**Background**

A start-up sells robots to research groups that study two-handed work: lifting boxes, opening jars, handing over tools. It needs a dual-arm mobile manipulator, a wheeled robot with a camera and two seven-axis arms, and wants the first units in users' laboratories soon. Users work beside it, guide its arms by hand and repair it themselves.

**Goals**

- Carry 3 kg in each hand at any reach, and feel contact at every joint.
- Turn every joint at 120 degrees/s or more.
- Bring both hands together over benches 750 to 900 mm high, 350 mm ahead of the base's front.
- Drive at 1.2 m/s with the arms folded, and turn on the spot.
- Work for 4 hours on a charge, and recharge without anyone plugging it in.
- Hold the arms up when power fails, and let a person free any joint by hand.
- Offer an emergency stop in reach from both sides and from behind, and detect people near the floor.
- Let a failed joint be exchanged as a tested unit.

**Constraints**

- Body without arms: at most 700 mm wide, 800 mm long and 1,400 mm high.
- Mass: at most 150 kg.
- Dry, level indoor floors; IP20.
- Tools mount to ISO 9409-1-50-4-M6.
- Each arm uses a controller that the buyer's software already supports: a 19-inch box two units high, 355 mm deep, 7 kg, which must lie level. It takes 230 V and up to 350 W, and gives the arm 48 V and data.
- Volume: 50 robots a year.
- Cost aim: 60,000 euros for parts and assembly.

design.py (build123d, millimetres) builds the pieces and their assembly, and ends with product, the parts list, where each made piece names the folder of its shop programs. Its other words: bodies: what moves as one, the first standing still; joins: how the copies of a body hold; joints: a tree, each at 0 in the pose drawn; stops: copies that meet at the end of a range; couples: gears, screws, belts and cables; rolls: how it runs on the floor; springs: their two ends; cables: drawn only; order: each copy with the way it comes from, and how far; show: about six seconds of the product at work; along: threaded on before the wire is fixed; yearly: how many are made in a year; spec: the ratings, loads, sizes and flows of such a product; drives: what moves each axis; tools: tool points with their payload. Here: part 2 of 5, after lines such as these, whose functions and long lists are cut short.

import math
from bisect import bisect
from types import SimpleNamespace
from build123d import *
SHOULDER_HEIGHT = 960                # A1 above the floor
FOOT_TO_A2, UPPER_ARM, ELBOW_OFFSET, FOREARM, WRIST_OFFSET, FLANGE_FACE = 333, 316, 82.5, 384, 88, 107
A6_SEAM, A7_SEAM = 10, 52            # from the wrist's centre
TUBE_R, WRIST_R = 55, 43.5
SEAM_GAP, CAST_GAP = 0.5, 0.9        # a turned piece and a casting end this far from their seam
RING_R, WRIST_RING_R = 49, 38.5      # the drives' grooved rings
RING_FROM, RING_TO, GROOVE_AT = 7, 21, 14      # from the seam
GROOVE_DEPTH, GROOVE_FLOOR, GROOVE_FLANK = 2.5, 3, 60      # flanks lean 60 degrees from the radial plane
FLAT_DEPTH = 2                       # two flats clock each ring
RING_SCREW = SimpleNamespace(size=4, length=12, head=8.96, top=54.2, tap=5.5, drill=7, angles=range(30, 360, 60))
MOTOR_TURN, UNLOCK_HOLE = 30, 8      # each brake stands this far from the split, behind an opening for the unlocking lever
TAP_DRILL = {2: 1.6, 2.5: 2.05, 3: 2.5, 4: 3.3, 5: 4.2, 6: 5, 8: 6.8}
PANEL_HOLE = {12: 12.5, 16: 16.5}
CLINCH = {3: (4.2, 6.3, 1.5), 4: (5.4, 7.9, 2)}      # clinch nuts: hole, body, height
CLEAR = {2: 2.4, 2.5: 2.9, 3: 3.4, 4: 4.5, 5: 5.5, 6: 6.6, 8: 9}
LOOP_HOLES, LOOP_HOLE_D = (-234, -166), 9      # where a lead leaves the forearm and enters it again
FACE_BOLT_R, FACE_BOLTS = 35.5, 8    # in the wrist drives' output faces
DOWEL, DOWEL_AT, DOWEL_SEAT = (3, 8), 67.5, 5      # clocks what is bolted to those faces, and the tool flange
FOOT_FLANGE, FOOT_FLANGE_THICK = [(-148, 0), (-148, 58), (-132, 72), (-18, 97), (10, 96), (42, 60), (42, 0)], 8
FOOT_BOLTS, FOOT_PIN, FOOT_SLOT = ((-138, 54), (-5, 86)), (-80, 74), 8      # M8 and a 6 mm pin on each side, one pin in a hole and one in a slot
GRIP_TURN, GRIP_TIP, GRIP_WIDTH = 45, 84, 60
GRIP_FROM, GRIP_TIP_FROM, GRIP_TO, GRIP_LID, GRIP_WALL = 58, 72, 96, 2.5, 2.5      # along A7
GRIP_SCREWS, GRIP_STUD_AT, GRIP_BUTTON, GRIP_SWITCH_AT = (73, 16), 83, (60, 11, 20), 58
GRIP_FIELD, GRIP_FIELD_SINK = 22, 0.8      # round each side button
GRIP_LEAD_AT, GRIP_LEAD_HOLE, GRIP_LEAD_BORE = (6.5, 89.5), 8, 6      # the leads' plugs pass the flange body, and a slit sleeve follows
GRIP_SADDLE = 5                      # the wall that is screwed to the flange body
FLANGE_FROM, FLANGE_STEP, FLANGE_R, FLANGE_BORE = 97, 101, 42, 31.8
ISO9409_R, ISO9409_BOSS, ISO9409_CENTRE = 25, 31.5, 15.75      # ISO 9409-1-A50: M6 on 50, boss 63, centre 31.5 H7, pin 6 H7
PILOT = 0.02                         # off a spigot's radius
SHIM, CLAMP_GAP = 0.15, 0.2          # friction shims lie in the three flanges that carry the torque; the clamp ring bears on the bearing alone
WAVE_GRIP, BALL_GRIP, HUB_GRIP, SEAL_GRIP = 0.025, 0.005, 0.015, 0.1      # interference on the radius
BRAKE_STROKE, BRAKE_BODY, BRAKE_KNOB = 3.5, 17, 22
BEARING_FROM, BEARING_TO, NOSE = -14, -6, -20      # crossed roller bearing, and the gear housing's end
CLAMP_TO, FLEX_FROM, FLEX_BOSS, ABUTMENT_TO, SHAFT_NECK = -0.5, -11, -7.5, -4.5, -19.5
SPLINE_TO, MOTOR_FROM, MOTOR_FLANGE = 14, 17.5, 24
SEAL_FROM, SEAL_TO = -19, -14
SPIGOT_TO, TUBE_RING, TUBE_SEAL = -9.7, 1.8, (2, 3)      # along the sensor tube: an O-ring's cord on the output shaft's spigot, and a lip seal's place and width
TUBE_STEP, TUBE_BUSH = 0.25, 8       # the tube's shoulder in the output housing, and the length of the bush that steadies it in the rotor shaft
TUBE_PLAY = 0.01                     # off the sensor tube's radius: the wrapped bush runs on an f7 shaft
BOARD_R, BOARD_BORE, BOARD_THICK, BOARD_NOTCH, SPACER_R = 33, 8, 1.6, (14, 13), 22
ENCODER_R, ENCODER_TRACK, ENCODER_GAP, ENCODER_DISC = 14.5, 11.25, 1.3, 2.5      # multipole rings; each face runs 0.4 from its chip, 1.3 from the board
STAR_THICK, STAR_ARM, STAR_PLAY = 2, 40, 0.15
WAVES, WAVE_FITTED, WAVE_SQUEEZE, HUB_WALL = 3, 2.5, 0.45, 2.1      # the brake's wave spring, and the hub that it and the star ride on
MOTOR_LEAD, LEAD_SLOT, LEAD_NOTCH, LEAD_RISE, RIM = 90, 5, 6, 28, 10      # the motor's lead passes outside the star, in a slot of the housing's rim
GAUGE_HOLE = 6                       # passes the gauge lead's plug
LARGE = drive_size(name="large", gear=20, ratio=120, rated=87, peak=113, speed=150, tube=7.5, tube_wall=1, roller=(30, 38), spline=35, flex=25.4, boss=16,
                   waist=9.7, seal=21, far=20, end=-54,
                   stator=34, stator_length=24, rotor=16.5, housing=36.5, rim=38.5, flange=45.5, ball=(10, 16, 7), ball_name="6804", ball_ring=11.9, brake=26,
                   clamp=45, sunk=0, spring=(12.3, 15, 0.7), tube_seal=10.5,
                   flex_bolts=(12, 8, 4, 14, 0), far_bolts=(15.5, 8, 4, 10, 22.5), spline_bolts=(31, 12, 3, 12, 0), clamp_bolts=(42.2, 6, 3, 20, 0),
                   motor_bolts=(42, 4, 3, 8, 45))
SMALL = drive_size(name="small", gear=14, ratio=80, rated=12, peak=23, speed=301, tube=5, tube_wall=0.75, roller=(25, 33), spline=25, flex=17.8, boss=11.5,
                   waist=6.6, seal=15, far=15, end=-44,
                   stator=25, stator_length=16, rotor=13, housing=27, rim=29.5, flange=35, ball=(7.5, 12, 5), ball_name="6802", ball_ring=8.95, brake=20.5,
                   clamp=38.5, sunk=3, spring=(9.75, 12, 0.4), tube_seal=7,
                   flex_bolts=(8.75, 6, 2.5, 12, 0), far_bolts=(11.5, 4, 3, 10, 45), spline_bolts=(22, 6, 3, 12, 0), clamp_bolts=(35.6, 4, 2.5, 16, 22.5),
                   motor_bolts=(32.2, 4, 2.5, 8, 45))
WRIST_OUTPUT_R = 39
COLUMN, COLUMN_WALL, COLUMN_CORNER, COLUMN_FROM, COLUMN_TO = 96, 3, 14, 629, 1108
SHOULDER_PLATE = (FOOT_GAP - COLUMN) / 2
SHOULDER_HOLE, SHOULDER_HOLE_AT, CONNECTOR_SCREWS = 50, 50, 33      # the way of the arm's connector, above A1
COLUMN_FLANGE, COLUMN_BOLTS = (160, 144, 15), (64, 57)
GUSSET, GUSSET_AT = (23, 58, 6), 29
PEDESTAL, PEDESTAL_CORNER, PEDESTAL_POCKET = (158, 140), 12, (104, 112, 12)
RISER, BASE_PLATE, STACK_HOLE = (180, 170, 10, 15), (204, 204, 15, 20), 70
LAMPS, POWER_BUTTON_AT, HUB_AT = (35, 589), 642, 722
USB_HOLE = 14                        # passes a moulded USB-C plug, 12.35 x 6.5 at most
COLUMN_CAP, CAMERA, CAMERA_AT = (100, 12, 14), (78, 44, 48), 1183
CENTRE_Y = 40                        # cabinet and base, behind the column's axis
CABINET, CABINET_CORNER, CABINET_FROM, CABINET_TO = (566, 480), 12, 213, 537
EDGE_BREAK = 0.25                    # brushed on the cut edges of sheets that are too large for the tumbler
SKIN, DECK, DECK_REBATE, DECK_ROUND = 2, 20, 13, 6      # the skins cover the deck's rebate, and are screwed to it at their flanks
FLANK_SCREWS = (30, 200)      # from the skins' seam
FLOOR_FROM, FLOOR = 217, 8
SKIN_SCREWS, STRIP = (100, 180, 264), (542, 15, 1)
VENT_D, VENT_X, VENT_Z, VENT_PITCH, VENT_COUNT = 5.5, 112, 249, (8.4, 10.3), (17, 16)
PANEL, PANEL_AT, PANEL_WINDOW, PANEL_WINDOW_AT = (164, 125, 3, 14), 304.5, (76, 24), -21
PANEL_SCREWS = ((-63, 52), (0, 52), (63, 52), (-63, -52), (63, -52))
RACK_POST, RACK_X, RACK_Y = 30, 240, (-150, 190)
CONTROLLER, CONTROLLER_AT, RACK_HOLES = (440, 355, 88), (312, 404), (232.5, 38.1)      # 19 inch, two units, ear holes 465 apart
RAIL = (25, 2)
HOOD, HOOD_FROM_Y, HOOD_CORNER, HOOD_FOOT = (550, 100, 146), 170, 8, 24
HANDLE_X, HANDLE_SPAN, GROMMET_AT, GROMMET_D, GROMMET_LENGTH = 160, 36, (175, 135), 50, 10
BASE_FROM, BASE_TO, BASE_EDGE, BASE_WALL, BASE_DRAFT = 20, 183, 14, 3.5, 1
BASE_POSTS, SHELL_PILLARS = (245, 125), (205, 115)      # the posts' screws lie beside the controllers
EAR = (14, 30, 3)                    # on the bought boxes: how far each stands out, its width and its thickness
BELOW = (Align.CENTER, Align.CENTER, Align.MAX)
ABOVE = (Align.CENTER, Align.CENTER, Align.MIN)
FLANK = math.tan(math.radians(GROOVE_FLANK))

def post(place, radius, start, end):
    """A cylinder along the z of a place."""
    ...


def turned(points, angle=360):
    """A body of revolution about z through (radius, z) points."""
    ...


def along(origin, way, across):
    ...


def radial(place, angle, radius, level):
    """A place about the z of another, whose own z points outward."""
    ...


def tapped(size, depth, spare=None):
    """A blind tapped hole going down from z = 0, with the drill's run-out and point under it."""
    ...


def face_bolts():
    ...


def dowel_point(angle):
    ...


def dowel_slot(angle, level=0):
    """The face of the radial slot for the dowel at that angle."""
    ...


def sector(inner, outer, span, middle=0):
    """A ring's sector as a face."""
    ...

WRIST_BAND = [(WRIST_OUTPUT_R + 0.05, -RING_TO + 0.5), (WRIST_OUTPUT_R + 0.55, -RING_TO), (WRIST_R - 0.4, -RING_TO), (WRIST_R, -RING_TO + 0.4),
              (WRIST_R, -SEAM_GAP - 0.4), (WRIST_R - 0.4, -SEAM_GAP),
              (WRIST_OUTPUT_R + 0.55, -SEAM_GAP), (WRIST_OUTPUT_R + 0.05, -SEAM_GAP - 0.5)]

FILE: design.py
FLANGE_BODY = [(FLANGE_BORE, A7_SEAM + RING_TO), (WRIST_OUTPUT_R + 0.05, A7_SEAM + RING_TO), (WRIST_OUTPUT_R + 0.05, A7_SEAM + 1),
               (WRIST_OUTPUT_R + 0.55, A7_SEAM + SEAM_GAP), (WRIST_R - 0.4, A7_SEAM + SEAM_GAP),
               (WRIST_R, A7_SEAM + SEAM_GAP + 0.4), (WRIST_R, FLANGE_FROM - 1), (WRIST_R - 1, FLANGE_FROM), (FLANGE_BORE + 0.5, FLANGE_FROM),
               (FLANGE_BORE, FLANGE_FROM - 0.5)]
TOOL_FLANGE = [(0, FLANGE_FROM + 4.5), (18, FLANGE_FROM + 4.5), (20.5, FLANGE_FROM + 2), (29.2, FLANGE_FROM + 2), (29.2, FLANGE_FROM - 2),
               (FLANGE_BORE - 0.5, FLANGE_FROM - 2), (FLANGE_BORE - PILOT, FLANGE_FROM - 1.5), (FLANGE_BORE - PILOT, FLANGE_FROM),
               (FLANGE_R, FLANGE_FROM), (FLANGE_R, FLANGE_STEP - 0.8), (FLANGE_R - 0.8, FLANGE_STEP), (ISO9409_BOSS, FLANGE_STEP),
               (ISO9409_BOSS, FLANGE_FACE - 0.5), (ISO9409_BOSS - 0.5, FLANGE_FACE),
               (ISO9409_CENTRE + 0.5, FLANGE_FACE), (ISO9409_CENTRE, FLANGE_FACE - 0.5), (ISO9409_CENTRE, FLANGE_FACE - 4), (0, FLANGE_FACE - 4)]
FLANGE_BOLTS = (FACE_BOLT_R, FACE_BOLTS, 3, 35, 22.5)
FLANGE_DOWEL = FLANGE_BOLTS[4] - DOWEL_AT
FLANGE_SLOT = DOWEL[1] - DOWEL_SEAT + 0.2      # the depth of the slot for the A7 drive's dowel
GRIP_LEAD = along((0, *GRIP_LEAD_AT), (1, 0, 0), (0, 1, 0))


def circle_of(bolts):
    radius, count, *_, first = bolts
    return [(radius * math.cos(a), radius * math.sin(a)) for a in (math.radians(first + 360 * k / count) for k in range(count))]


def lathe(points):
    """Revolves a (radius, z) outline in the part being built."""
    revolve(Face(Wire.make_polygon([(r, 0, z) for r, z in points])), Axis.Z)


def through(points, diameter, start, end):
    add([post(Pos(x, y), diameter / 2, start, end) for x, y in points], mode=Mode.SUBTRACT)


def tap_holes(places, size, depth):
    add([place * tapped(size, depth) for place in places], mode=Mode.SUBTRACT)


def make_wrist_band():
    with BuildPart() as band:
        lathe(WRIST_BAND)
    return band.part


def make_flange_body():
    with BuildPart() as body:
        lathe(FLANGE_BODY)
        through(circle_of(FLANGE_BOLTS), CLEAR[3], A7_SEAM + RING_TO - 1, FLANGE_FACE)
        through([dowel_point(FLANGE_DOWEL)], DOWEL[0], A7_SEAM + RING_TO - 1, FLANGE_FACE)
        extrude(dowel_slot(FLANGE_DOWEL, A7_SEAM + RING_TO), FLANGE_SLOT, dir=(0, 0, 1), mode=Mode.SUBTRACT)
        add([post(GRIP_STUD, 2.5, -25, 0), post(GRIP_LEAD, GRIP_LEAD_HOLE / 2, 25, 50)], mode=Mode.SUBTRACT)      # M5 for the grip, and its leads
    return body.part


def make_tool_flange():
    with BuildPart() as flange:
        lathe(TOOL_FLANGE)
        through(circle_of(FLANGE_BOLTS), CLEAR[3], FLANGE_FROM - 1, FLANGE_FACE)
        extrude(dowel_slot(FLANGE_DOWEL, FLANGE_FROM), FLANGE_STEP - FLANGE_FROM, dir=(0, 0, 1), mode=Mode.SUBTRACT)
        through(circle_of((ISO9409_R, 8, 0)), 6, FLANGE_FROM - 3, FLANGE_FACE)      # the pin hole on x, and M6 threads
    return flange.part


def grip_plan(inset=0.0):
    with BuildSketch(mode=Mode.PRIVATE) as plan:
        with Locations(((GRIP_TIP + 20) / 2, 0)):
            RectangleRounded(GRIP_TIP - 20 - 2 * inset, GRIP_WIDTH - 2 * inset, 9 - inset)
        Circle(WRIST_R + inset, mode=Mode.SUBTRACT)
        with Locations((0, 0)):
            Rectangle(66, 80, mode=Mode.SUBTRACT)
    return plan.sketch.face()


def grip_slope(inset):
    """What lies below the grip's sloping back."""
    return Solid.extrude(Face(Wire.make_polygon([(x, -40, z + inset) for x, z in ((20, GRIP_FROM), (50, GRIP_FROM), (GRIP_TIP + 1, GRIP_TIP_FROM),
                                                                                  (GRIP_TIP + 1, 30), (20, 30))])), (0, 80, 0))


GRIP_BUTTON_PLACE = along((GRIP_BUTTON[0] + 6, 0, GRIP_FROM + (GRIP_BUTTON[0] - 44) * (GRIP_TIP_FROM - GRIP_FROM) / (GRIP_TIP - 49)),
                          (GRIP_TIP_FROM - GRIP_FROM, 0, 49 - GRIP_TIP), (0, 1, 0))
GRIP_SWITCH_PLACES = [along((GRIP_SWITCH_AT, s * (GRIP_WIDTH / 2 - GRIP_FIELD_SINK), 80), (0, s, 0), (1, 0, 0)) for s in (1, -1)]
GRIP_STUD = along((WRIST_R + GRIP_SADDLE - 0.5, 0, GRIP_STUD_AT), (1, 0, 0), (0, 1, 0))      # the washer's seat
GRIP_SOCKET_PLACE = along((GRIP_TIP, 0, GRIP_STUD_AT), (1, 0, 0), (0, 1, 0))


def make_grip():
    """The guiding grip: hollow, open toward the flange, with a button on its back, one on each side, and the tool socket in its tip."""
    floor = GRIP_TO - GRIP_LID
    bosses = [(GRIP_SCREWS[0], s * GRIP_SCREWS[1]) for s in (1, -1)]
    with BuildPart() as grip:
        extrude(Pos(0, 0, GRIP_FROM) * grip_plan(), floor - GRIP_FROM, dir=(0, 0, 1))
        add(grip_slope(0), mode=Mode.SUBTRACT)
        room = Solid.extrude(Pos(0, 0, GRIP_FROM) * grip_plan(GRIP_WALL), (0, 0, 50)).cut(grip_slope(GRIP_WALL),
                *(post(Pos(x, y), 4, 50, 110) for x, y in bosses), post(Location(), WRIST_R + GRIP_SADDLE, 50, 110))
        add(room, mode=Mode.SUBTRACT)
        through(bosses, 2.3, floor - 10, floor)
        add([post(GRIP_STUD, CLEAR[5] / 2, -8, 0), post(GRIP_STUD, 5.3, 0, 2)], mode=Mode.SUBTRACT)
        # The leads are laid into a notch, which the lid closes.
        with BuildSketch(Plane(GRIP_LEAD).offset(40)):
            with Locations((0, GRIP_LEAD_BORE / 2)):
                SlotCenterToCenter(GRIP_LEAD_BORE, GRIP_LEAD_BORE, rotation=90)
        extrude(amount=10, mode=Mode.SUBTRACT)
        with BuildSketch(*(Plane(place) for place in GRIP_SWITCH_PLACES)):
            RectangleRounded(GRIP_FIELD, GRIP_FIELD, 5)
        extrude(amount=GRIP_FIELD_SINK, mode=Mode.SUBTRACT)
        add([post(place, PANEL_HOLE[12] / 2, 1, -GRIP_WALL - 1) for place in (*GRIP_SWITCH_PLACES, GRIP_SOCKET_PLACE)], mode=Mode.SUBTRACT)
        add(GRIP_BUTTON_PLACE * Pos(-8.1, -4.1, -4) * Solid.make_box(16.2, 8.2, 5), mode=Mode.SUBTRACT)
    return grip.part


def make_grip_lid():
    with BuildPart() as lid:
        extrude(Pos(0, 0, GRIP_TO - GRIP_LID) * grip_plan(), GRIP_LID, dir=(0, 0, 1))
        through([(GRIP_SCREWS[0], s * GRIP_SCREWS[1]) for s in (1, -1)], 3.2, GRIP_FROM, GRIP_TO)
    return lid.part


def make_grip_button():
    with BuildPart() as button:
        with BuildSketch():
            RectangleRounded(GRIP_BUTTON[2], GRIP_BUTTON[1], 2)
        extrude(amount=1.5)
        Box(16, 8, 6, align=BELOW)
    return button.part


def panel_part(thread, head, height, depth, bore=0):
    """A round socket, lamp or button that stands in a panel hole; the panel's face is z = 0."""
    with BuildPart() as part:
        middle = [(bore / 2, height), (bore / 2, 0.5), (bore / 5, 0.5), (bore / 5, height - 1), (0, height - 1)] if bore else [(0, height)]
        lathe([(0, -depth), (thread / 2, -depth), (thread / 2, 0), (head / 2, 0), (head / 2, height - 0.6), (head / 2 - 0.6, height), *middle])
    return part.part


def make_socket_m16():
    return panel_part(16, 25, 4, 12, 16)


def make_socket_m12():
    return panel_part(12, 17, 3, 10, 10)


def hexagon_nut(size, flats, height):
    with BuildPart() as nut:
        with BuildSketch():
            RegularPolygon(flats / 2, 6, major_radius=False)
            Circle(size / 2, mode=Mode.SUBTRACT)
        extrude(amount=height)
    return nut.part


def make_panel_nut_m12():
    return hexagon_nut(12, 18, 6)


def make_panel_nut_m16():
    return hexagon_nut(16, 24, 8)


def make_grip_washer():
    return sleeve(2.65, 5, 0, 1)


def make_grip_lead_bush():
    return sleeve(GRIP_LEAD_BORE / 2, GRIP_LEAD_HOLE / 2 - 0.02, 0, 10)


def make_loop_bush():
    return sleeve(2.1, LOOP_HOLE_D / 2 - 0.02, 0, 8)


def make_push_button():
    return panel_part(12, 14, 2, 10)


# ================================================================ drive cartridges
def grooved_ring(radius, way):
    """The outline of a ring with its trapezoid groove, going away from the seam."""
    mouth = GROOVE_FLOOR / 2 + GROOVE_DEPTH * FLANK
    points = [(radius - 0.4, RING_FROM), (radius, RING_FROM + 0.4), (radius, GROOVE_AT - mouth), (radius - GROOVE_DEPTH, GROOVE_AT - GROOVE_FLOOR / 2),
              (radius - GROOVE_DEPTH, GROOVE_AT + GROOVE_FLOOR / 2),
              (radius, GROOVE_AT + mouth), (radius, RING_TO - 0.4), (radius - 0.4, RING_TO)]
    return [(r, way * z) for r, z in points]


def ring_flats(radius, way):
    add([Rot(0, 0, a) * Pos(radius - FLAT_DEPTH, -30, way * GROOVE_AT - 8) * Solid.make_box(5, 60, 16) for a in (0, 180)], mode=Mode.SUBTRACT)


def ring_threads(way):
    """Where the shells' ring screws go into the groove's floor."""
    return [radial(Location(), angle, RING_R - GROOVE_DEPTH, way * GROOVE_AT) for angle in RING_SCREW.angles]


def tap_ring(ring, way):
    if ring == RING_R:
        add([place * tapped(RING_SCREW.size, RING_SCREW.tap, RING_SCREW.drill - RING_SCREW.tap) for place in ring_threads(way)], mode=Mode.SUBTRACT)


SPLINE_SEAT, CLAMP_FROM = RING_FROM - SHIM, CLAMP_GAP - RING_FROM


def nut_thread(d):
    """The radius of the fine thread (pitch 1) on the gear housing's nose."""
    return d.roller[0] - 1


def gear_housing_outline(d, ring):
    journal, thread, cup = d.roller[0], nut_thread(d), d.flex + 1.2
    return [(d.seal + 0.5, NOSE), (thread - 0.7, NOSE), (thread, NOSE + 0.7), (thread, -15.6), (thread - 0.8, -15.6), (thread - 0.8, -13.6),
            (journal - 0.4, -13.6), (journal, -13.2), (journal, BEARING_TO),
            (journal + 2.5, BEARING_TO), (journal + 2.5, -4.5), (journal + 4.5, -2.5), (journal + 4.5, 1), (journal + 8, 4.5), (journal + 8, RING_FROM),
            *grooved_ring(ring, 1),
            (d.spline + 0.5, RING_TO), (d.spline, RING_TO - 0.5), (d.spline, SPLINE_SEAT), (cup, SPLINE_SEAT), (cup, -12.5), (d.boss + 2, -12.5),
            (d.boss + 2, SEAL_TO), (d.seal, SEAL_TO), (d.seal, NOSE + 0.5)]


def gear_housing(d, ring):
    with BuildPart() as housing:
        lathe(gear_housing_outline(d, ring))
        ring_flats(ring, 1)
        tap_ring(ring, 1)
        tap_holes([Pos(x, y, SPLINE_SEAT) for x, y in circle_of(d.spline_bolts)], d.spline_bolts[2], 6)
        tap_holes([Pos(x, y, RING_TO) for x, y in circle_of(d.motor_bolts)], d.motor_bolts[2], 6)
    return housing.part


def output_housing_outline(d, ring):
    """With ring = 0 it is plain, for a link that bolts to its face."""
    seat, inner, bore = d.roller[1], d.roller[0] + 4, d.tube - TUBE_STEP + 0.025
    plain = [(WRIST_OUTPUT_R - 0.4, -RING_FROM), (WRIST_OUTPUT_R, -RING_FROM - 0.4), (WRIST_OUTPUT_R, -RING_TO + 0.5), (WRIST_OUTPUT_R - 0.5, -RING_TO)]
    return [(seat + 0.4, -RING_FROM), *(grooved_ring(ring, -1) if ring else plain), (inner + 2.2, -RING_TO), (inner + 2.2, -RING_TO - 2),
            (d.far + 3.5, d.end + 6), (d.far + 3.5, d.end + 0.5), (d.far + 3, d.end),
            (bore + 0.4, d.end), (bore, d.end + 0.4), (bore, d.end + 4), (d.far, d.end + 4), (d.far, d.end + 7), (d.far + 1, d.end + 7.5),
            (inner, -RING_TO - 1), (inner, -17.5), (seat - 2.5, -16), (seat - 2.5, BEARING_FROM),
            (seat, BEARING_FROM), (seat, -RING_FROM - 0.4)]


GAUGE_LEAD = along((0, 0, -28), (1, 0, 0), (0, 1, 0))


def output_housing(d, ring):
    with BuildPart() as housing:
        lathe(output_housing_outline(d, ring))
        if ring:
            ring_flats(ring, -1)
            tap_ring(ring, -1)
        else:
            tap_holes([Pos(x, y, -RING_TO) * Rot(180, 0, 0) for x, y in face_bolts()], 3, 8.5)
            through([dowel_point(DOWEL_AT)], DOWEL[0], -RING_TO, -RING_FROM)
        through(circle_of(d.clamp_bolts), CLEAR[d.clamp_bolts[2]], -RING_TO, -RING_FROM)
        if d.sunk:
            through(circle_of(d.clamp_bolts), 5, -RING_TO, d.sunk - RING_TO)
        through(circle_of(d.far_bolts), CLEAR[d.far_bolts[2]], d.end, d.end + 4)
        add(post(GAUGE_LEAD, GAUGE_HOLE / 2, d.boss, 45), mode=Mode.SUBTRACT)
    return housing.part


def clamp_ring_outline(d):
    bore, seat = d.roller[0] + 5.5, d.roller[1]
    return [(seat + PILOT, CLAMP_FROM), (d.clamp, CLAMP_FROM), (d.clamp, CLAMP_TO - 0.4), (d.clamp - 0.4, CLAMP_TO), (bore + 0.8, CLAMP_TO),
            (bore, CLAMP_TO - 0.8), (bore, BEARING_TO), (seat + PILOT, BEARING_TO)]


def clamp_ring(d):
    with BuildPart() as ring:
        lathe(clamp_ring_outline(d))
        through(circle_of(d.clamp_bolts), d.clamp_bolts[2], -RING_FROM, CLAMP_TO)
    return ring.part


def ring_nut_outline(d):
    r = nut_thread(d)
    return [(r, NOSE), (r + 3.9, NOSE), (r + 4.2, NOSE + 0.3), (r + 4.2, BEARING_FROM - 0.3), (r + 3.9, BEARING_FROM), (r, BEARING_FROM)]


def ring_nut_pins(d):
    return [(s * (nut_thread(d) + 2.2), 0) for s in (1, -1)]


def ring_nut(d):
    with BuildPart() as nut:
        lathe(ring_nut_outline(d))
        through(ring_nut_pins(d), 2, NOSE, BEARING_FROM)      # for a pin spanner
    return nut.part


def output_shaft_outline(d):
    """The torque sensor: the gauges sit on its thin waist. The sensor tube's O-ring lies on its spigot."""
    bore, far, near = d.tube + 0.1, d.end + 4 + SHIM, FLEX_FROM - SHIM
    return [(bore, far), (d.far - 0.5, far), (d.far - PILOT, far + 0.5), (d.far - PILOT, far + 6), (d.waist, far + 6), (d.waist, SHAFT_NECK),
            (d.boss, SHAFT_NECK), (d.boss, near - 1), (d.boss - 0.5, near),
            (d.tube + 1.5 - PILOT, near), (d.tube + 1.5 - PILOT, SPIGOT_TO - 0.3), (d.tube + 1.2, SPIGOT_TO), (bore, SPIGOT_TO)]


def output_shaft(d):
    with BuildPart() as shaft:
        lathe(output_shaft_outline(d))
        through(circle_of(d.flex_bolts), d.flex_bolts[2], SHAFT_NECK, FLEX_FROM)
        through(circle_of(d.far_bolts), d.far_bolts[2], d.end + 4, d.end + 11)
    return shaft.part


def friction_shim(inner, outer, bolts, level):
    with BuildPart() as shim:
        lathe([(inner, level), (outer, level), (outer, level + SHIM), (inner, level + SHIM)])
        through(circle_of(bolts), CLEAR[bolts[2]], level, level + SHIM)
    return shim.part


def spline_shim(d):
    return friction_shim(d.flex + 1.7, d.spline - 0.5, d.spline_bolts, SPLINE_SEAT)


def cup_shim(d):
    return friction_shim(d.tube + 1.6, d.boss - 0.5, d.flex_bolts, FLEX_FROM - SHIM)


def output_shim(d):
    return friction_shim(d.tube + 0.5, d.far - 0.5, d.far_bolts, d.end + 4)


def abutment_ring(d):
    with BuildPart() as ring:
        with BuildSketch():
            Circle(d.boss + 0.8)
            Circle(d.tube + 0.3, mode=Mode.SUBTRACT)
            with Locations(*circle_of(d.flex_bolts)):
                Circle(CLEAR[d.flex_bolts[2]] / 2, mode=Mode.SUBTRACT)
        extrude(amount=ABUTMENT_TO - FLEX_BOSS)
    return ring.part


def motor_housing_outline(d):
    ball = d.ball[1] + PILOT / 2
    return [(ball - 2, MOTOR_FROM), (d.spline - 0.5, MOTOR_FROM), (d.spline - PILOT, MOTOR_FROM + 0.5), (d.spline - PILOT, RING_TO), (d.flange, RING_TO),
            (d.flange, MOTOR_FLANGE), (d.housing, MOTOR_FLANGE), (d.housing, d.top - RIM),
            (d.rim, d.top - RIM), (d.rim, d.top), (d.stator + 0.3, d.top), (d.stator + PILOT, d.top - 0.5), (d.stator + PILOT, d.stator_from),
            (d.stator - 1.5, d.stator_from), (d.stator - 1.5, d.floor), (ball + 0.4, d.floor), (ball, d.floor - 0.4),
            (ball, MOTOR_FROM + 1), (ball - 2, MOTOR_FROM + 1)]


def motor_bolts(d):
    """Seen from the motor, which stands turned on the gear."""
    return circle_of((*d.motor_bolts[:-1], d.motor_bolts[-1] - MOTOR_TURN))


def motor_housing(d):
    with BuildPart() as housing:
        lathe(motor_housing_outline(d))
        through(motor_bolts(d), CLEAR[d.motor_bolts[2]], RING_TO, MOTOR_FLANGE)
        tap_holes([Pos(x, y, d.top) for x, y in circle_of(d.cover_bolts)], 2.5, 6)
        with Locations(Rot(0, 0, MOTOR_LEAD) * Pos(d.lead, 0, d.top)):
            Box(2 * LEAD_SLOT, LEAD_SLOT, RIM, align=BELOW, mode=Mode.SUBTRACT)
    return housing.part


def motor_cover_outline(d):
    """The bearing's seat is 0.2 deeper than the bearing, whose outer ring is bonded under preload."""
    ball = d.ball[1] + PILOT / 2
    return [(ball + 0.3, d.top - 1), (d.stator - 0.3, d.top - 1), (d.stator, d.top - 0.7), (d.stator, d.top), (d.rim + 0.3, d.top), (d.rim + 0.3, d.top + 3),
            (ball + 2.5, d.top + 3), (ball + 2.5, d.hub_to - 0.5), (ball + 2, d.hub_to),
            (ball - 2, d.hub_to), (ball - 2, d.hub_to - 0.8), (ball, d.hub_to - 0.8), (ball, d.top - 0.7)]


SPACERS = (SPACER_R, 3, 2.5, 5, 60)


def lead_notch(radius, width):
    """A notch, open to the rim, that the motor's lead is laid into at that radius."""
    with BuildSketch(mode=Mode.PRIVATE) as notch:
        with PolarLocations(radius + 10, 1, MOTOR_LEAD):
            SlotCenterToCenter(20, width)
    return notch.sketch


def motor_cover(d):
    with BuildPart() as cover:
        lathe(motor_cover_outline(d))
        through(circle_of(d.cover_bolts), CLEAR[2.5], d.top, d.top + 3)
        through(circle_of(SPACERS), 2.5, d.top - 1, d.top + 3)
        through([(d.brake, 0)], 6, d.top - 1, d.top + 3)      # M6 for the brake
        extrude(Pos(0, 0, d.top - 1) * lead_notch(d.lead, LEAD_NOTCH), 4, mode=Mode.SUBTRACT)
    return cover.part


def rotor_shaft_outline(d):
    """The magnets stop against one face of its collar, the brake's hub and spring against the other."""
    r, bore, collar, end = d.ball[0], d.tube + 0.75, d.spring[1], d.hub_to + 3.5
    wave, journal, bush = r - 0.5 + WAVE_GRIP, r + BALL_GRIP, d.tube + 1
    return [(bore, 5.5), (r - 0.8, 5.5), (wave, 6), (wave, 16), (journal, 17), (journal, d.floor), (r + 1.4, d.floor), (r + 1.4, d.collar_from),
            (collar, d.collar_from), (collar, d.collar_to), (journal, d.collar_to), (journal, d.hub_to + 0.5),
            (r - 0.5, d.hub_to + 0.5), (r - 0.5, end - 0.3), (r - 0.8, end), (bush + 0.2, end), (bush, end - 0.3), (bush, end - TUBE_BUSH), (bore, end - TUBE_BUSH)]


def rotor_shaft(d):
    with BuildPart() as shaft:
        lathe(rotor_shaft_outline(d))
    return shaft.part


def brake_hub_outline(d):
    """Pressed on up to the collar, it sets the spring's length; the star is squeezed against its flange, and the bearing follows its shoulder."""
    bore, ride, flange, end = d.ball[0] + BALL_GRIP - HUB_GRIP, d.ball[0] + HUB_WALL, d.star_from + STAR_THICK, d.top - 0.5
    return [(bore + 0.4, d.collar_to), (ride - 0.3, d.collar_to), (ride, d.collar_to + 0.3), (ride, flange), (d.spring[1] + 0.5, flange),
            (d.spring[1] + 0.5, flange + 1.2), (d.ball[0] + 1.2, flange + 1.2), (d.ball[0] + 1.2, end), (bore, end), (bore, d.collar_to + 0.4)]


def brake_hub(d):
    with BuildPart() as hub:
        lathe(brake_hub_outline(d))
    return hub.part


def brake_spring(d):
    """A wave spring, drawn at its free height; collar and star squeeze it by WAVE_SQUEEZE."""
    (inner, outer, thick), steps = d.spring, 8 * WAVES
    rise = (WAVE_FITTED + WAVE_SQUEEZE - thick) / 2
    wave = lambda r, z: Wire([Edge.make_spline([(x, y, z + rise * (1 - math.cos(2 * math.pi * k * WAVES / steps)))
                                                for k, (x, y) in enumerate(circle_of((r, steps, 0)))], periodic=True)])
    rims = [wave(r, z) for r, z in ((inner, 0), (outer, 0), (outer, thick), (inner, thick))]
    return Solid(Shell([Face.make_surface_from_curves(a, b) for a, b in zip(rims, rims[1:] + rims[:1])])).fix()


def brake_star(d):
    """Three arms with hollow flanks for the bolt. It slips between spring and hub at 0.8 N m (small: 0.2), which is 95 (15) N m at the joint:
    more than the loaded arm weighs, and less than the gear's peak. So it may be caught at full speed."""
    hub = d.spring[1] + 0.5
    with BuildPart() as star:
        with BuildSketch():
            Circle(hub)
            add([sector(hub - 1, d.brake + 2.5, STAR_ARM, a) for a in (60, 180, 300)])
            with Locations(*(xy for s in (1, -1) for xy in circle_of((d.brake, 3, 60 + s * (STAR_ARM / 2 + 3))))):
                Circle(2, mode=Mode.SUBTRACT)
            Circle(d.ball[0] + HUB_WALL + STAR_PLAY, mode=Mode.SUBTRACT)
        extrude(amount=STAR_THICK)
    return star.part


def sleeve(inner, outer, start, end):
    with BuildPart() as ring:
        lathe([(inner, start), (outer, start), (outer, end), (inner, end)])
    return ring.part


def sensor_tube_outline(d):
    """Bonded into the output housing up to its shoulder; ground, for its seals and its bush."""
    bore, step, ground = d.tube - d.tube_wall, d.tube - TUBE_STEP, d.tube - TUBE_PLAY
    return [(bore + 0.2, d.end), (step, d.end), (step, d.end + 4), (ground, d.end + 4), (ground, d.tube_to - 1), (d.tube - 0.3, d.tube_to),
            (bore + 0.2, d.tube_to), (bore, d.tube_to - 0.2), (bore, d.end + 0.2)]


def sensor_tube(d):
    with BuildPart() as pipe:
        lathe(sensor_tube_outline(d))
    return pipe.part


def tube_bush(d):
    return sleeve(d.tube + 0.02, d.tube + 1.01, 0, TUBE_BUSH)


def tube_ring(d):
    with BuildPart() as ring:
        Torus(d.tube + TUBE_RING / 2, TUBE_RING / 2)
    return ring.part


def tube_seal(d):
    """Turns with the wave generator, and keeps the grease out of the hollow rotor shaft."""
    rim, edge, width = d.tube_seal + SEAL_GRIP, d.tube - SEAL_GRIP, TUBE_SEAL[1]
    with BuildPart() as seal:
        lathe([(d.tube + 0.5, width), (rim, width), (rim, 0), (d.tube_seal - 0.6, 0), (d.tube_seal - 0.6, width - 0.8), (d.tube + 0.9, width - 0.8),
               (d.tube + 0.5, 0.4), (edge, 0.4), (edge, 1)])
    return seal.part


def circular_spline(d):
    with BuildPart() as spline:
        lathe([(d.flex + 0.45, RING_FROM), (d.spline - PILOT, RING_FROM), (d.spline - PILOT, SPLINE_TO), (d.flex + 0.45, SPLINE_TO)])
        through(circle_of(d.spline_bolts), CLEAR[d.spline_bolts[2]], RING_FROM, SPLINE_TO)
    return spline.part


def flexspline(d):
    with BuildPart() as cup:
        lathe([(d.tube + 1.5, FLEX_FROM), (d.flex, FLEX_FROM), (d.flex, RING_FROM), (d.flex + 0.4, RING_FROM), (d.flex + 0.4, SPLINE_TO),
               (d.flex - 0.5, SPLINE_TO), (d.flex - 0.5, FLEX_FROM + 0.5), (d.boss, FLEX_FROM + 0.5),
               (d.boss, FLEX_BOSS), (d.tube + 1.5, FLEX_BOSS)])
        through(circle_of(d.flex_bolts), CLEAR[d.flex_bolts[2]], FLEX_FROM, FLEX_BOSS)
    return cup.part


def wave_generator(d):
    bore, hub, (start, width) = d.ball[0] - 0.5, d.ball[0] + 3.5, TUBE_SEAL
    seat_of_seal = [(bore, start + width)] * (d.tube_seal > bore) + [(d.tube_seal, start + width), (d.tube_seal, start)]
    with BuildPart() as wave:
        lathe([*seat_of_seal, (hub, start), (hub, RING_FROM + 0.5), (d.flex - 0.55, RING_FROM + 0.5), (d.flex - 0.55, SPLINE_TO), (hub, SPLINE_TO), (hub, 16),
               (bore, 16)])
    return wave.part


def roller_inner(d):
    return sleeve(d.roller[0], d.roller[0] + 3.97, BEARING_FROM, BEARING_TO)


def roller_outer(d):
    return sleeve(d.roller[0] + 4, d.roller[1], BEARING_FROM, BEARING_TO)


def ball_inner(d):
    return sleeve(d.ball[0], d.ball_ring, 0, d.ball[2])


def ball_outer(d):
    return sleeve(d.ball_ring + 0.03, d.ball[1], 0, d.ball[2])


def shaft_seal(d):
    rim, edge = d.seal + SEAL_GRIP, d.boss - SEAL_GRIP
    with BuildPart() as seal:
        lathe([(d.boss + 1.2, SEAL_FROM), (rim, SEAL_FROM), (rim, SEAL_TO), (d.seal - 1, SEAL_TO), (d.seal - 1, SEAL_FROM + 1.2),
               (d.boss + 1.8, SEAL_FROM + 1.2), (d.boss + 1.2, SEAL_TO - 1), (edge, SEAL_TO - 1), (edge, SEAL_TO - 2)])
    return seal.part


def stator(d):
    a, b = d.stator_from, d.stator_to
    with BuildPart() as core:
        lathe([(d.rotor + 2, a), (d.stator, a), (d.stator, b - 5), (d.stator - 2, b - 5), (d.stator - 2, b), (d.rotor + 2, b), (d.rotor + 0.5, b - 5),
               (d.rotor + 0.5, a + 4)])
    return core.part


def rotor(d):
    return sleeve(d.ball[0] + 1.42, d.rotor, d.stator_from + 3, d.collar_from)


def rotor_encoder_ring(d):
    """Its tracks face the board's underside, and its lip traps the tube's bush."""
    bore, face, lip_from = d.ball[0] - 0.48, d.board - ENCODER_GAP, d.hub_to + 3.6
    with BuildPart() as ring:
        lathe([(bore, d.hub_to + 0.5), (ENCODER_R, d.hub_to + 0.5), (ENCODER_R, face), (d.tube + 0.5, face), (d.tube + 0.5, lip_from), (bore, lip_from)])
    return ring.part


def encoder_screw(d):
    """Where the set screw of the output ring meets the tube."""
    return radial(Location(), 0, d.tube - TUBE_PLAY, d.tube_to - 1.6)


def output_encoder_ring(d):
    """Its tracks face the board's top. Its lip lies on the tube's end, sets the gap and leads the cables in; with its set screw undone, it frees the board."""
    bore, face, hub, way = d.tube + PILOT, d.face + ENCODER_GAP, d.tube + 4, d.tube - d.tube_wall
    with BuildPart() as ring:
        lathe([(bore, face), (ENCODER_R, face), (ENCODER_R, face + ENCODER_DISC), (hub, face + ENCODER_DISC), (hub, d.tube_to + 1), (way + 0.8, d.tube_to + 1),
               (way, d.tube_to + 0.3), (way, d.tube_to), (bore, d.tube_to)])
        add(post(encoder_screw(d), 1.5, -0.4, 4), mode=Mode.SUBTRACT)
    return ring.part


def strain_gauge(d):
    with BuildPart() as foil:
        extrude(Pos(0, 0, SHAFT_NECK - 12) * sector(d.waist + 0.02, d.waist + 0.7, 150), 8, dir=(0, 0, 1))
    return foil.part


def board_spacer(d):
    """A hexagon spacer, M2.5 male and female; z = 0 is the motor cover's face."""
    height = d.board - d.top - 3
    with BuildPart() as spacer:
        with BuildSketch():
            RegularPolygon(2.25, 6, major_radius=False)
        extrude(amount=height)
        Cylinder(1.25, 4, align=BELOW)
        through([(0, 0)], 2.5, height - 5, height)
    return spacer.part


def make_motor_lead_bush():
    return sleeve(1.6, LEAD_NOTCH / 2 - 0.02, 0, 3)


def make_gauge_lead_bush():
    return sleeve(0.8, GAUGE_HOLE / 2 - 0.02, 0, 5)


def make_brake_solenoid():
    with BuildPart() as solenoid:
        lathe([(1.8, -4), (3, -4), (3, 0), (5.5, 0), (5.5, BRAKE_BODY), (1.05, BRAKE_BODY), (1.05, 12), (1.8, 12)])
    return solenoid.part


def make_brake_bolt():
    """Drawn pulled back, as it is under power; its spring pushes it out between the star's arms. Without power, a lever under its knob lifts it."""
    with BuildPart() as bolt:
        lathe([(0, -4), (1.4, -4), (1.77, -3.6), (1.77, 12), (1, 12), (1, BRAKE_KNOB), (3, BRAKE_KNOB), (3, BRAKE_KNOB + 1.5), (0, BRAKE_KNOB + 1.5)])
    return bolt.part


def make_joint_board():
    with BuildPart() as board:
        with BuildSketch():
            Circle(BOARD_R)
            Circle(BOARD_BORE, mode=Mode.SUBTRACT)
            with Locations((BOARD_NOTCH[0] + BOARD_NOTCH[1] / 2 + 15, 0)):
                SlotCenterToCenter(30, BOARD_NOTCH[1], mode=Mode.SUBTRACT)
            add(lead_notch(SMALL.lead, LEAD_SLOT), mode=Mode.SUBTRACT)
            with Locations(*circle_of(SPACERS)):
                Circle(1.35, mode=Mode.SUBTRACT)
        extrude(amount=BOARD_THICK)
    return board.part


def make_gear_housing_large():
    return gear_housing(LARGE, RING_R)


def make_gear_housing_forearm():
    return gear_housing(SMALL, RING_R)


def make_gear_housing_small():
    return gear_housing(SMALL, WRIST_RING_R)


def make_output_housing_large():
    return output_housing(LARGE, RING_R)


def make_output_housing_forearm():
    return output_housing(SMALL, RING_R)


def make_output_housing_small():
    return output_housing(SMALL, 0)


def make_clamp_ring_large():
    return clamp_ring(LARGE)


def make_clamp_ring_small():
    return clamp_ring(SMALL)


def make_ring_nut_large():
    return ring_nut(LARGE)


def make_ring_nut_small():
    return ring_nut(SMALL)


def make_output_shaft_large():
    return output_shaft(LARGE)


def make_output_shaft_small():
    return output_shaft(SMALL)


def make_abutment_ring_large():
    return abutment_ring(LARGE)


def make_abutment_ring_small():
    return abutment_ring(SMALL)


def make_motor_housing_large():
    return motor_housing(LARGE)


def make_motor_housing_small():
    return motor_housing(SMALL)


def make_motor_cover_large():
    return motor_cover(LARGE)


def make_motor_cover_small():
    return motor_cover(SMALL)


def make_rotor_shaft_large():
    return rotor_shaft(LARGE)


def make_rotor_shaft_small():
    return rotor_shaft(SMALL)


def make_brake_hub_large():
    return brake_hub(LARGE)


def make_brake_hub_small():
    return brake_hub(SMALL)


def make_brake_star_large():
    return brake_star(LARGE)


def make_brake_star_small():
    return brake_star(SMALL)


def make_sensor_tube_large():
    return sensor_tube(LARGE)


def make_sensor_tube_small():
    return sensor_tube(SMALL)

def screw(standard, size, length):
    """A socket cap (ISO4762), button head (ISO7380) or tapping screw, whose head bears on z = 0; a countersunk (ISO10642) or set screw (ISO4026) ends there."""
    r, tip = size / 2, 0.12 * size
    head = {2.5: 4.5, 2.9: 5.5, 3: 5.5, 4: 7, 5: 8.5, 6: 10, 8: 13, 10: 16}[size] / 2
    key = {2.5: 2, 2.9: 2, 3: 2.5, 4: 3, 5: 4, 6: 5, 8: 6, 10: 8}[size]
    if standard == "ISO4762":
        top, crown = size, [(r, 0), (head, 0), (head, 0.9 * size), (head - 0.1 * size, size)]
    elif standard == "ISO7380":
        head, top, key = 0.95 * size, 0.55 * size, 0.63 * size
        crown = [(r, 0), (head, 0), (head, 0.15 * top), (0.9 * head, 0.4 * top), (0.42 * head, top)]
    elif standard == "ISO10642":
        top, key, crown = 0, 0.63 * size, [(r, -0.62 * size), (1.12 * size, 0)]
    elif standard == "ISO4026":
        top, key, crown = 0, 0.5 * size, [(r, 0)]
    else:
        top, crown, tip = 2.4, [(r, 0), (head, 0), (head, 1.4), (1.8, 2.4)], 1.15
    with BuildPart() as part:
        lathe([(0, -length), (r - tip, -length), (r, (2 if standard == "TAPPING" else 1) * tip - length), *crown, (0, top)])
        with BuildSketch(Plane.XY.offset(top)):
            RegularPolygon(key / 2, 6, major_radius=False)
        extrude(amount=-(0.55 * top or 0.45 * size), mode=Mode.SUBTRACT)
    return part.part


# ================================================================ column
def four(x, y):
    return [(sx * x, sy * y) for sx in (1, -1) for sy in (1, -1)]


def holes(points, diameter):
    """Round holes in the sketch being drawn."""
    with Locations(*points):
        Circle(diameter / 2, mode=Mode.SUBTRACT)


def edge_place(x, y, z, way):
    """A place on an upright face, z pointing out of it."""
    return along((x, y, z), way, (0, 0, 1))


COLUMN_HOLES = [*((edge_place(s * COLUMN / 2, 0, SHOULDER_HEIGHT + SHOULDER_HOLE_AT, (s, 0, 0)), SHOULDER_HOLE) for s in (1, -1)),
                (edge_place(0, -COLUMN / 2, POWER_BUTTON_AT, (0, -1, 0)), PANEL_HOLE[12]), (edge_place(-COLUMN / 2, 0, HUB_AT, (-1, 0, 0)), USB_HOLE)]
CAP_SCREWS = [edge_place(x, COLUMN / 2, COLUMN_TO - 6, (0, 1, 0)) for x in (-20, 20)]


def make_column():
    with BuildPart() as column:
        with BuildSketch(Plane.XY.offset(COLUMN_FROM)):
            RectangleRounded(COLUMN, COLUMN, COLUMN_CORNER)
            RectangleRounded(COLUMN - 2 * COLUMN_WALL, COLUMN - 2 * COLUMN_WALL, COLUMN_CORNER - COLUMN_WALL, mode=Mode.SUBTRACT)
        extrude(amount=COLUMN_TO - COLUMN_FROM)
        add([post(place, d / 2, 1, -COLUMN_WALL - 1) for place, d in (*COLUMN_HOLES, *((p, CLEAR[4]) for p in CAP_SCREWS))], mode=Mode.SUBTRACT)
    return column.part


def foot_points(points):
    return [(y, s * z) for y, z in points for s in (1, -1)]


CONNECTOR_FEET, CONNECTOR_FLANGE, CONNECTOR_FRONT = [(s * CONNECTOR_SCREWS, 0) for s in (1, -1)], 3, 19


def make_arm_connector():
    """Ends the arm's cable; the foot's own leads plug into it before the arm is bolted on. z = 0 is the shoulder plate's face."""
    with BuildPart() as connector:
        with BuildSketch():
            RectangleRounded(2 * CONNECTOR_SCREWS + 12, SHOULDER_HOLE + 4, 6)
            holes(CONNECTOR_FEET, CLEAR[4])
        extrude(amount=CONNECTOR_FLANGE)
        lathe([(0, -SHOULDER_PLATE - COLUMN_WALL), (20, -SHOULDER_PLATE - COLUMN_WALL), (20, CONNECTOR_FRONT - 2), (18, CONNECTOR_FRONT), (0, CONNECTOR_FRONT)])
    return connector.part


def make_shoulder_plate():
    """x points down, as the foot's does."""
    half = [*FOOT_FLANGE[1:-2], (48, 62), (76, 30)]
    with BuildPart() as plate:
        with BuildSketch():
            Polygon(*[(y, -z) for y, z in half], *half[::-1], align=None)
            holes([(-SHOULDER_HOLE_AT, 0)], SHOULDER_HOLE)
            holes([(x - SHOULDER_HOLE_AT, y) for x, y in CONNECTOR_FEET], 4)
            holes(foot_points(FOOT_BOLTS), 8)
            holes(foot_points([FOOT_PIN]), 6)
        extrude(amount=SHOULDER_PLATE)
    return plate.part


def stack_plate(width, depth, thick, corner):
    with BuildPart() as plate:
        with BuildSketch():
            RectangleRounded(width, depth, corner)
            holes([(0, 0)], STACK_HOLE)
            holes(four(*COLUMN_BOLTS), CLEAR[8])
        extrude(amount=thick)
    return plate.part


def make_column_flange():
    return stack_plate(*COLUMN_FLANGE, 12)


def make_riser_plate():
    return stack_plate(*RISER)


def make_base_plate():
    return stack_plate(*BASE_PLATE)


def make_gusset():
    width, height, thick = GUSSET
    with BuildPart() as gusset:
        with BuildSketch():
            with BuildLine():
                Polyline((4, height), (0, height), (0, 0), (width, 0), (width, 8))
                SagittaArc((width, 8), (4, height), -4)
            make_face()
        extrude(amount=thick)
    return gusset.part


PEDESTAL_FROM = CABINET_TO + BASE_PLATE[2] + RISER[2]
PEDESTAL_HEIGHT = COLUMN_FROM - COLUMN_FLANGE[2] - PEDESTAL_FROM
LAMP_PLACES = [edge_place(s * LAMPS[0], -PEDESTAL[1] / 2, LAMPS[1] - PEDESTAL_FROM, (0, -1, 0)) for s in (1, -1)]


def make_pedestal():
    with BuildPart() as pedestal:
        with BuildSketch() as plan:
            Rectangle(*PEDESTAL)
            chamfer(plan.vertices(), PEDESTAL_CORNER)
            RectangleRounded(*PEDESTAL_POCKET, mode=Mode.SUBTRACT)
            holes(four(*COLUMN_BOLTS), TAP_DRILL[8])
        extrude(amount=PEDESTAL_HEIGHT)
        for start in (0, PEDESTAL_HEIGHT - 18):
            through(four(*COLUMN_BOLTS), 8, start, start + 18)
        add([post(place, 4, 1, -20) for place in LAMP_PLACES], mode=Mode.SUBTRACT)
    return pedestal.part


CAP_SPIGOT, CAP_LEAD = (COLUMN - 2 * COLUMN_WALL - 0.4, 12), (0, 30)
CAP_TAPS = [Pos(0, -COLUMN_WALL - 0.2, -COLUMN_TO) * place for place in CAP_SCREWS]


def make_column_cap():
    """z = 0 lies on the column's end."""
    side, thick, corner = COLUMN_CAP
    with BuildPart() as cap:
        with BuildSketch():
            RectangleRounded(side, side, corner)
        extrude(amount=thick)
        chamfer(cap.edges().group_by(Axis.Z)[-1], 1.5)
        with BuildSketch():
            RectangleRounded(CAP_SPIGOT[0], CAP_SPIGOT[0], COLUMN_CORNER - COLUMN_WALL)
        extrude(amount=-CAP_SPIGOT[1])
        through([(0, 0)], CLEAR[8], -20, 20)
        through([CAP_LEAD], USB_HOLE, -20, 20)
        tap_holes(CAP_TAPS, 4, 9)
    return cap.part


BALL_AT = 47


def make_ball_head_base():
    with BuildPart() as base:
        lathe([(4, 0), (16, 0), (16, 12), (14, 13), (14, 16), (16, 17), (16, 42), (13, 49), (9.8, 49), (9.8, 47), (0, 47), (0, 14), (4, 14)])
        for way, length, radius in ((1, 30, 11), (-1, 25, 8)):
            add([post(edge_place(0, 0, 31, (way, 0, 0)), 4, 10, length - 5), post(edge_place(0, 0, 31, (way, 0, 0)), radius, length - 8, length)])
        with Locations((0, 0, BALL_AT)):
            Sphere(10.03, mode=Mode.SUBTRACT)
    return base.part


def make_ball_head_stem():
    """The ball's centre is the origin; the stud is 1/4-20."""
    top = CAMERA_AT - COLUMN_TO - COLUMN_CAP[1] - BALL_AT
    with BuildPart() as stem:
        Sphere(10)
        lathe([(0, 5), (4, 5), (4, top - 6), (14, top - 6), (14, top), (3.175, top), (3.175, top + 5), (0, top + 5)])
    return stem.part


def make_camera():
    width, depth, height = CAMERA
    with BuildPart() as camera:
        with BuildSketch(Plane.XZ) as front:
            Polygon((-16, 0), (16, 0), (width / 2, 13), (width / 2, height), (-width / 2, height), (-width / 2, 13), align=None)
            fillet(front.vertices(), 5)
        extrude(amount=depth / 2, both=True)
        chamfer(camera.faces().filter_by(Axis.Y).edges(), 2.5)
        add([post(edge_place(x, -depth / 2, 28, (0, -1, 0)), r, 1, -0.6) for x, r in ((-22, 6), (0, 4), (22, 6))], mode=Mode.SUBTRACT)
        through([(0, 0)], 6.35, 0, 7)
    return camera.part


def make_camera_lead_bush():
    return sleeve(1.6, USB_HOLE / 2 - 0.02, 0, 12)


def unit(size, ears=()):
    """A bought box standing on z = 0, with an ear for an M5 screw at each of these points."""
    with BuildPart() as box:
        with BuildSketch():
            RectangleRounded(*size[:2], 4)
        extrude(amount=size[2])
        for x, y in ears:
            with Locations((x, y)):
                Box(*EAR[:2][::1 if 2 * abs(x) > size[0] else -1], EAR[2], align=ABOVE)
            through([(x, y)], CLEAR[5], 0, EAR[2])
    return box.part


def make_column_hub():
    return unit((50, 30, 14))


def make_status_lamp():
    return panel_part(8, 10, 1.5, 14)


# ================================================================ cabinet; plates have their origin over the base's centre
FLOOR_TO = FLOOR_FROM + FLOOR
RACK_POSTS = [(s * RACK_X, y - CENTRE_Y) for s in (1, -1) for y in RACK_Y]
# Bought boxes: where each stands (x, y from the centre), its size, the axis that its ears point along, and their places across it
FLOOR_UNITS = {"Inverter": ((-75, 10), (230, 300, 72), "y", (-90, 90)), "Computer": ((120, -110), (150, 150, 60), "y", (0,)),
               "Network switch": ((135, 25), (110, 80, 28), "x", (0,)),
               "Safety relay": ((125, 110), (110, 45, 70), "x", (0,)), "Converter": ((135, 180), (130, 60, 40), "x", (0,)),
               "Fuse block": ((238, -20), (40, 80, 30), "y", (0,))}
CHASSIS_UNITS = {"Wheel driver": ((205, 205), (80, 110, 40), "x", (0,)), "Power switch box": ((-205, 205), (80, 110, 60), "x", (0,))}
FLOOR_EARTH, DECK_EARTH = (-215, 210), (-225, 180)
FLOOR_WAY = ((0, 200), 44)
HOOD_SCREWS = [(s * (HOOD[0] / 2 - 14), HOOD_FROM_Y - CENTRE_Y + y) for s in (1, -1) for y in (50, 85)]      # driven from under the deck
AIR_WAY, AIR_WAY_ROUND = ((0, HOOD_FROM_Y - CENTRE_Y + HOOD[1] / 2), (400, 64, 12)), 3      # its edges are rounded for the leads


def unit_feet(entry, at=None):
    (x, y), size, axis, places = at or entry[0], *entry[1:]
    out = (size["xy".index(axis)] + EAR[0]) / 2
    return [(x + s * out, y + across) if axis == "x" else (x + across, y + s * out) for s in (1, -1) for across in places]


def skin_screws(half_width, half_depth, z, way):
    """Along the lower edge of the front (-1) or rear (1) skin."""
    return [*(edge_place(s * x, way * half_depth, z, (0, way, 0)) for x in SKIN_SCREWS for s in (1, -1)),
            *(edge_place(s * half_width, way * 30, z, (s, 0, 0)) for s in (1, -1))]


def flank_screws(half_width, z, way):
    """Along the upper edge of a skin's flanks."""
    return [edge_place(s * half_width, way * y, z, (s, 0, 0)) for s in (1, -1) for y in FLANK_SCREWS]


FLOOR_SIZE = (CABINET[0] - 2 * SKIN, CABINET[1] - 2 * SKIN)
FLOOR_TAPS = [p for way in (1, -1) for p in skin_screws(FLOOR_SIZE[0] / 2, FLOOR_SIZE[1] / 2, FLOOR / 2, way)]


def make_cabinet_floor():
    with BuildPart() as floor:
        with BuildSketch():
            RectangleRounded(*FLOOR_SIZE, CABINET_CORNER - SKIN + 0.5)
            holes(RACK_POSTS, CLEAR[8])
            holes(four(*BASE_POSTS), CLEAR[8])
            holes([p for entry in FLOOR_UNITS.values() for p in unit_feet(entry)], 5)
            holes([FLOOR_EARTH], 4)
            holes([FLOOR_WAY[0]], FLOOR_WAY[1])
        extrude(amount=FLOOR)
        tap_holes(FLOOR_TAPS, 4, 9)
    return floor.part


DUCT_FROM = BASE_TO + 1


def make_cable_duct():
    return sleeve(FLOOR_WAY[1] / 2 - 2, FLOOR_WAY[1] / 2 - 0.1, DUCT_FROM, FLOOR_TO)


DECK_BOLTS = [(x, y - CENTRE_Y) for x, y in four(*COLUMN_BOLTS)]
DECK_GROMMETS = [(s * GROMMET_AT[0], GROMMET_AT[1] - CENTRE_Y) for s in (1, -1)]
DECK_SINK, DECK_SPIGOT = (16, 5), (*FLOOR_SIZE, CABINET_CORNER - SKIN + 0.5)
DECK_TAPS = [*(p for way in (1, -1) for p in flank_screws(FLOOR_SIZE[0] / 2, DECK_REBATE / 2, way)), Pos(*DECK_EARTH) * Rot(180, 0, 0)]


def make_deck():
    with BuildPart() as deck:
        with BuildSketch(Plane.XY.offset(DECK_REBATE)):
            RectangleRounded(*CABINET, CABINET_CORNER)
        extrude(amount=DECK - DECK_REBATE)
        fillet(deck.edges().group_by(Axis.Z)[-1], DECK_ROUND)
        with BuildSketch():
            RectangleRounded(*DECK_SPIGOT)
        extrude(amount=DECK_REBATE)
        with BuildSketch():
            with Locations(AIR_WAY[0]):
                RectangleRounded(*AIR_WAY[1])
        extrude(amount=DECK, mode=Mode.SUBTRACT)
        fillet([edge for face in deck.faces().filter_by(Axis.Z) for wire in face.inner_wires() if wire.length < 1000 for edge in wire.edges()], AIR_WAY_ROUND)
        through([(0, -CENTRE_Y)], STACK_HOLE, 0, DECK)
        through(DECK_GROMMETS, GROMMET_D, 0, DECK)
        through(DECK_BOLTS + RACK_POSTS, CLEAR[8], 0, DECK)
        through(RACK_POSTS, DECK_SINK[0], DECK - DECK_SINK[1], DECK)
        through(HOOD_SCREWS, CLEAR[4], 0, DECK)
        tap_holes(DECK_TAPS, 4, 9)
    return deck.part


POST_LENGTH = CABINET_TO - DECK - FLOOR_TO
EAR_LEVELS = [z + CONTROLLER[2] / 2 + s * RACK_HOLES[1] for z in CONTROLLER_AT for s in (1, -1)]
POST_SLOT, POST_TAPS = (8, 4), {4: 7, 5: 10}


def rack_post_section():
    """A 30 mm profile with a core hole, and a slot in the two faces that take no screws."""
    h, w, deep = RACK_POST / 2, POST_SLOT[0] / 2, POST_SLOT[1]
    return [(-h, -h), (h, -h), (h, -w), (h - deep, -w), (h - deep, w), (h, w), (h, h), (w, h), (w, h - deep), (-w, h - deep), (-w, h), (-h, h)]


def post_taps(hand):
    """The post's plain faces look to -x and -y. Ears bolt to one and rails to the other; hand swaps them."""
    h, shift = RACK_POST / 2, RACK_HOLES[0] - RACK_X
    face = lambda k, across, z: edge_place(*((across, -h), (-h, across))[k], z - FLOOR_TO, ((0, -1, 0), (-1, 0, 0))[k])
    return [(face(hand, shift, z), 5) for z in EAR_LEVELS] + [(face(1 - hand, 0, z + 16), 4) for z in CONTROLLER_AT]


def rack_post(hand):
    with BuildPart() as rail:
        with BuildSketch():
            Polygon(*rack_post_section(), align=None)
            holes([(0, 0)], TAP_DRILL[8])
        extrude(amount=POST_LENGTH)
        for start in (0, POST_LENGTH - 20):
            through([(0, 0)], 8, start, start + 20)
        add([place * tapped(size, POST_TAPS[size]) for place, size in post_taps(hand)], mode=Mode.SUBTRACT)
    return rail.part


def make_rack_post_right():
    return rack_post(0)


def make_rack_post_left():
    return rack_post(1)


RAIL_LENGTH = RACK_Y[1] - RACK_Y[0] + RACK_POST
RAIL_HOLES = [edge_place(0, s * (RACK_Y[1] - RACK_Y[0]) / 2, 16 + RAIL[1], (-1, 0, 0)) for s in (1, -1)]


def make_rack_rail():
    leg, wall = RAIL
    with BuildPart() as rail:
        with BuildSketch(Plane.XZ):
            Polygon((0, 0), (leg, 0), (leg, wall), (wall, wall), (wall, leg), (0, leg), align=None)
        extrude(amount=RAIL_LENGTH / 2, both=True)
        add([post(place, CLEAR[4] / 2, 1, -3) for place in RAIL_HOLES], mode=Mode.SUBTRACT)
    return rail.part


def make_controller():
    """The arm's rack controller; the back of its ears is y = 0."""
    width, depth, height = CONTROLLER
    with BuildPart() as box:
        Box(width, depth - 3, height, align=(Align.CENTER, Align.MIN, Align.MIN))
        Box(483, 3, height, align=(Align.CENTER, Align.MAX, Align.MIN))
        add([post(edge_place(x, 0, height / 2 + z, (0, -1, 0)), 3, -1, 4) for x, z in four(*RACK_HOLES)], mode=Mode.SUBTRACT)
        # Arm, mains, stop and network sockets
        add([post(edge_place(x, depth - 3, height / 2, (0, 1, 0)), r, 0, 10) for x, r in ((-150, 11), (-90, 14), (60, 8), (120, 8))])
    return box.part


def folded(path, thick, radius, width, brushed=False):
    """A strip along z from 0 to width, whose middle line runs through the corners of path, bent with that inside radius. brushed: its cut edges are broken."""
    with BuildPart(mode=Mode.PRIVATE) as strip:
        with BuildSketch():
            with BuildLine():
                FilletPolyline(*path, radius=radius + thick / 2)
            trace(line_width=thick)
        extrude(amount=width, dir=(0, 0, 1))
        if brushed:
            cut_faces = strip.faces().filter_by(lambda face: 2 * face.area / face.outer_wire().length < thick)
            chamfer(set(cut_faces.edges()), EDGE_BREAK)
    return strip.part


SKIN_HEIGHT = CABINET_TO - DECK + DECK_REBATE - CABINET_FROM
SKIN_PATH = [(s * (CABINET[0] - SKIN) / 2, y) for s, y in ((-1, -0.25), (-1, (SKIN - CABINET[1]) / 2), (1, (SKIN - CABINET[1]) / 2), (1, -0.25))]
SKIN_SCREW_Z = FLOOR_FROM + FLOOR / 2 - CABINET_FROM
FLANK_HOLES = flank_screws(CABINET[0] / 2, SKIN_HEIGHT - DECK_REBATE / 2, -1)
SKIN_HOLES = skin_screws(CABINET[0] / 2, CABINET[1] / 2, SKIN_SCREW_Z, -1) + FLANK_HOLES
SKIN_EARTH = edge_place(-CABINET[0] / 2, -30, 45, (-1, 0, 0))      # a pressed stud
PANEL_OPENING, PANEL_OPENING_AT = (100, 80), PANEL_AT - CABINET_FROM - 5


def vent_holes():
    """Two staggered fields, as (x, height above the skin's lower edge)."""
    return [(s * (VENT_X + i * VENT_PITCH[0]), VENT_Z - CABINET_FROM + (j + i % 2 / 2) * VENT_PITCH[1]) for s in (1, -1) for i in range(VENT_COUNT[0])
            for j in range(VENT_COUNT[1] - i % 2)]


def cabinet_skin(front):
    face = Plane((0, -CABINET[1] / 2, 0), (1, 0, 0), (0, -1, 0))
    with BuildPart() as sheet:
        add(folded(SKIN_PATH, SKIN, CABINET_CORNER - SKIN, SKIN_HEIGHT, brushed=True))
        add([post(SKIN_EARTH, 2, 1, -3), *(post(place, CLEAR[4] / 2, 1, -3) for place in SKIN_HOLES)], mode=Mode.SUBTRACT)
        if front:
            middle, r = PANEL_AT - CABINET_FROM, VENT_D / 2
            vent = turned([(0, -3), (r, -3), (r, -EDGE_BREAK), (r + 2 * EDGE_BREAK, EDGE_BREAK), (0, EDGE_BREAK)])
            add([face.location * Pos(x, z) * vent for x, z in vent_holes()], mode=Mode.SUBTRACT)
            add([post(face.location * Pos(x, middle + z), CLINCH[3][0] / 2, 1, -3) for x, z in PANEL_SCREWS], mode=Mode.SUBTRACT)
            add(face.location * Pos(-PANEL_OPENING[0] / 2, PANEL_OPENING_AT - PANEL_OPENING[1] / 2, -3) * Solid.make_box(*PANEL_OPENING, 4), mode=Mode.SUBTRACT)
    return sheet.part


def make_front_skin():
    return cabinet_skin(True)


def make_rear_skin():
    return cabinet_skin(False)


def make_earth_stud():
    with BuildPart() as stud:
        lathe([(0, 0), (2, 0), (2, 11.52), (1.55, 12), (0, 12)])
    return stud.part


def make_earth_nut():
    return hexagon_nut(4, 7, 3.2)


def make_earth_washer():
    return sleeve(2.15, 4.5, 0, 0.8)


def clinch_nut(size):
    shank, body, height = CLINCH[size]
    with BuildPart() as nut:
        lathe([(size / 2, -0.9), (shank / 2, -0.9), (shank / 2, 0), (body / 2, 0), (body / 2, height), (size / 2, height)])
    return nut.part
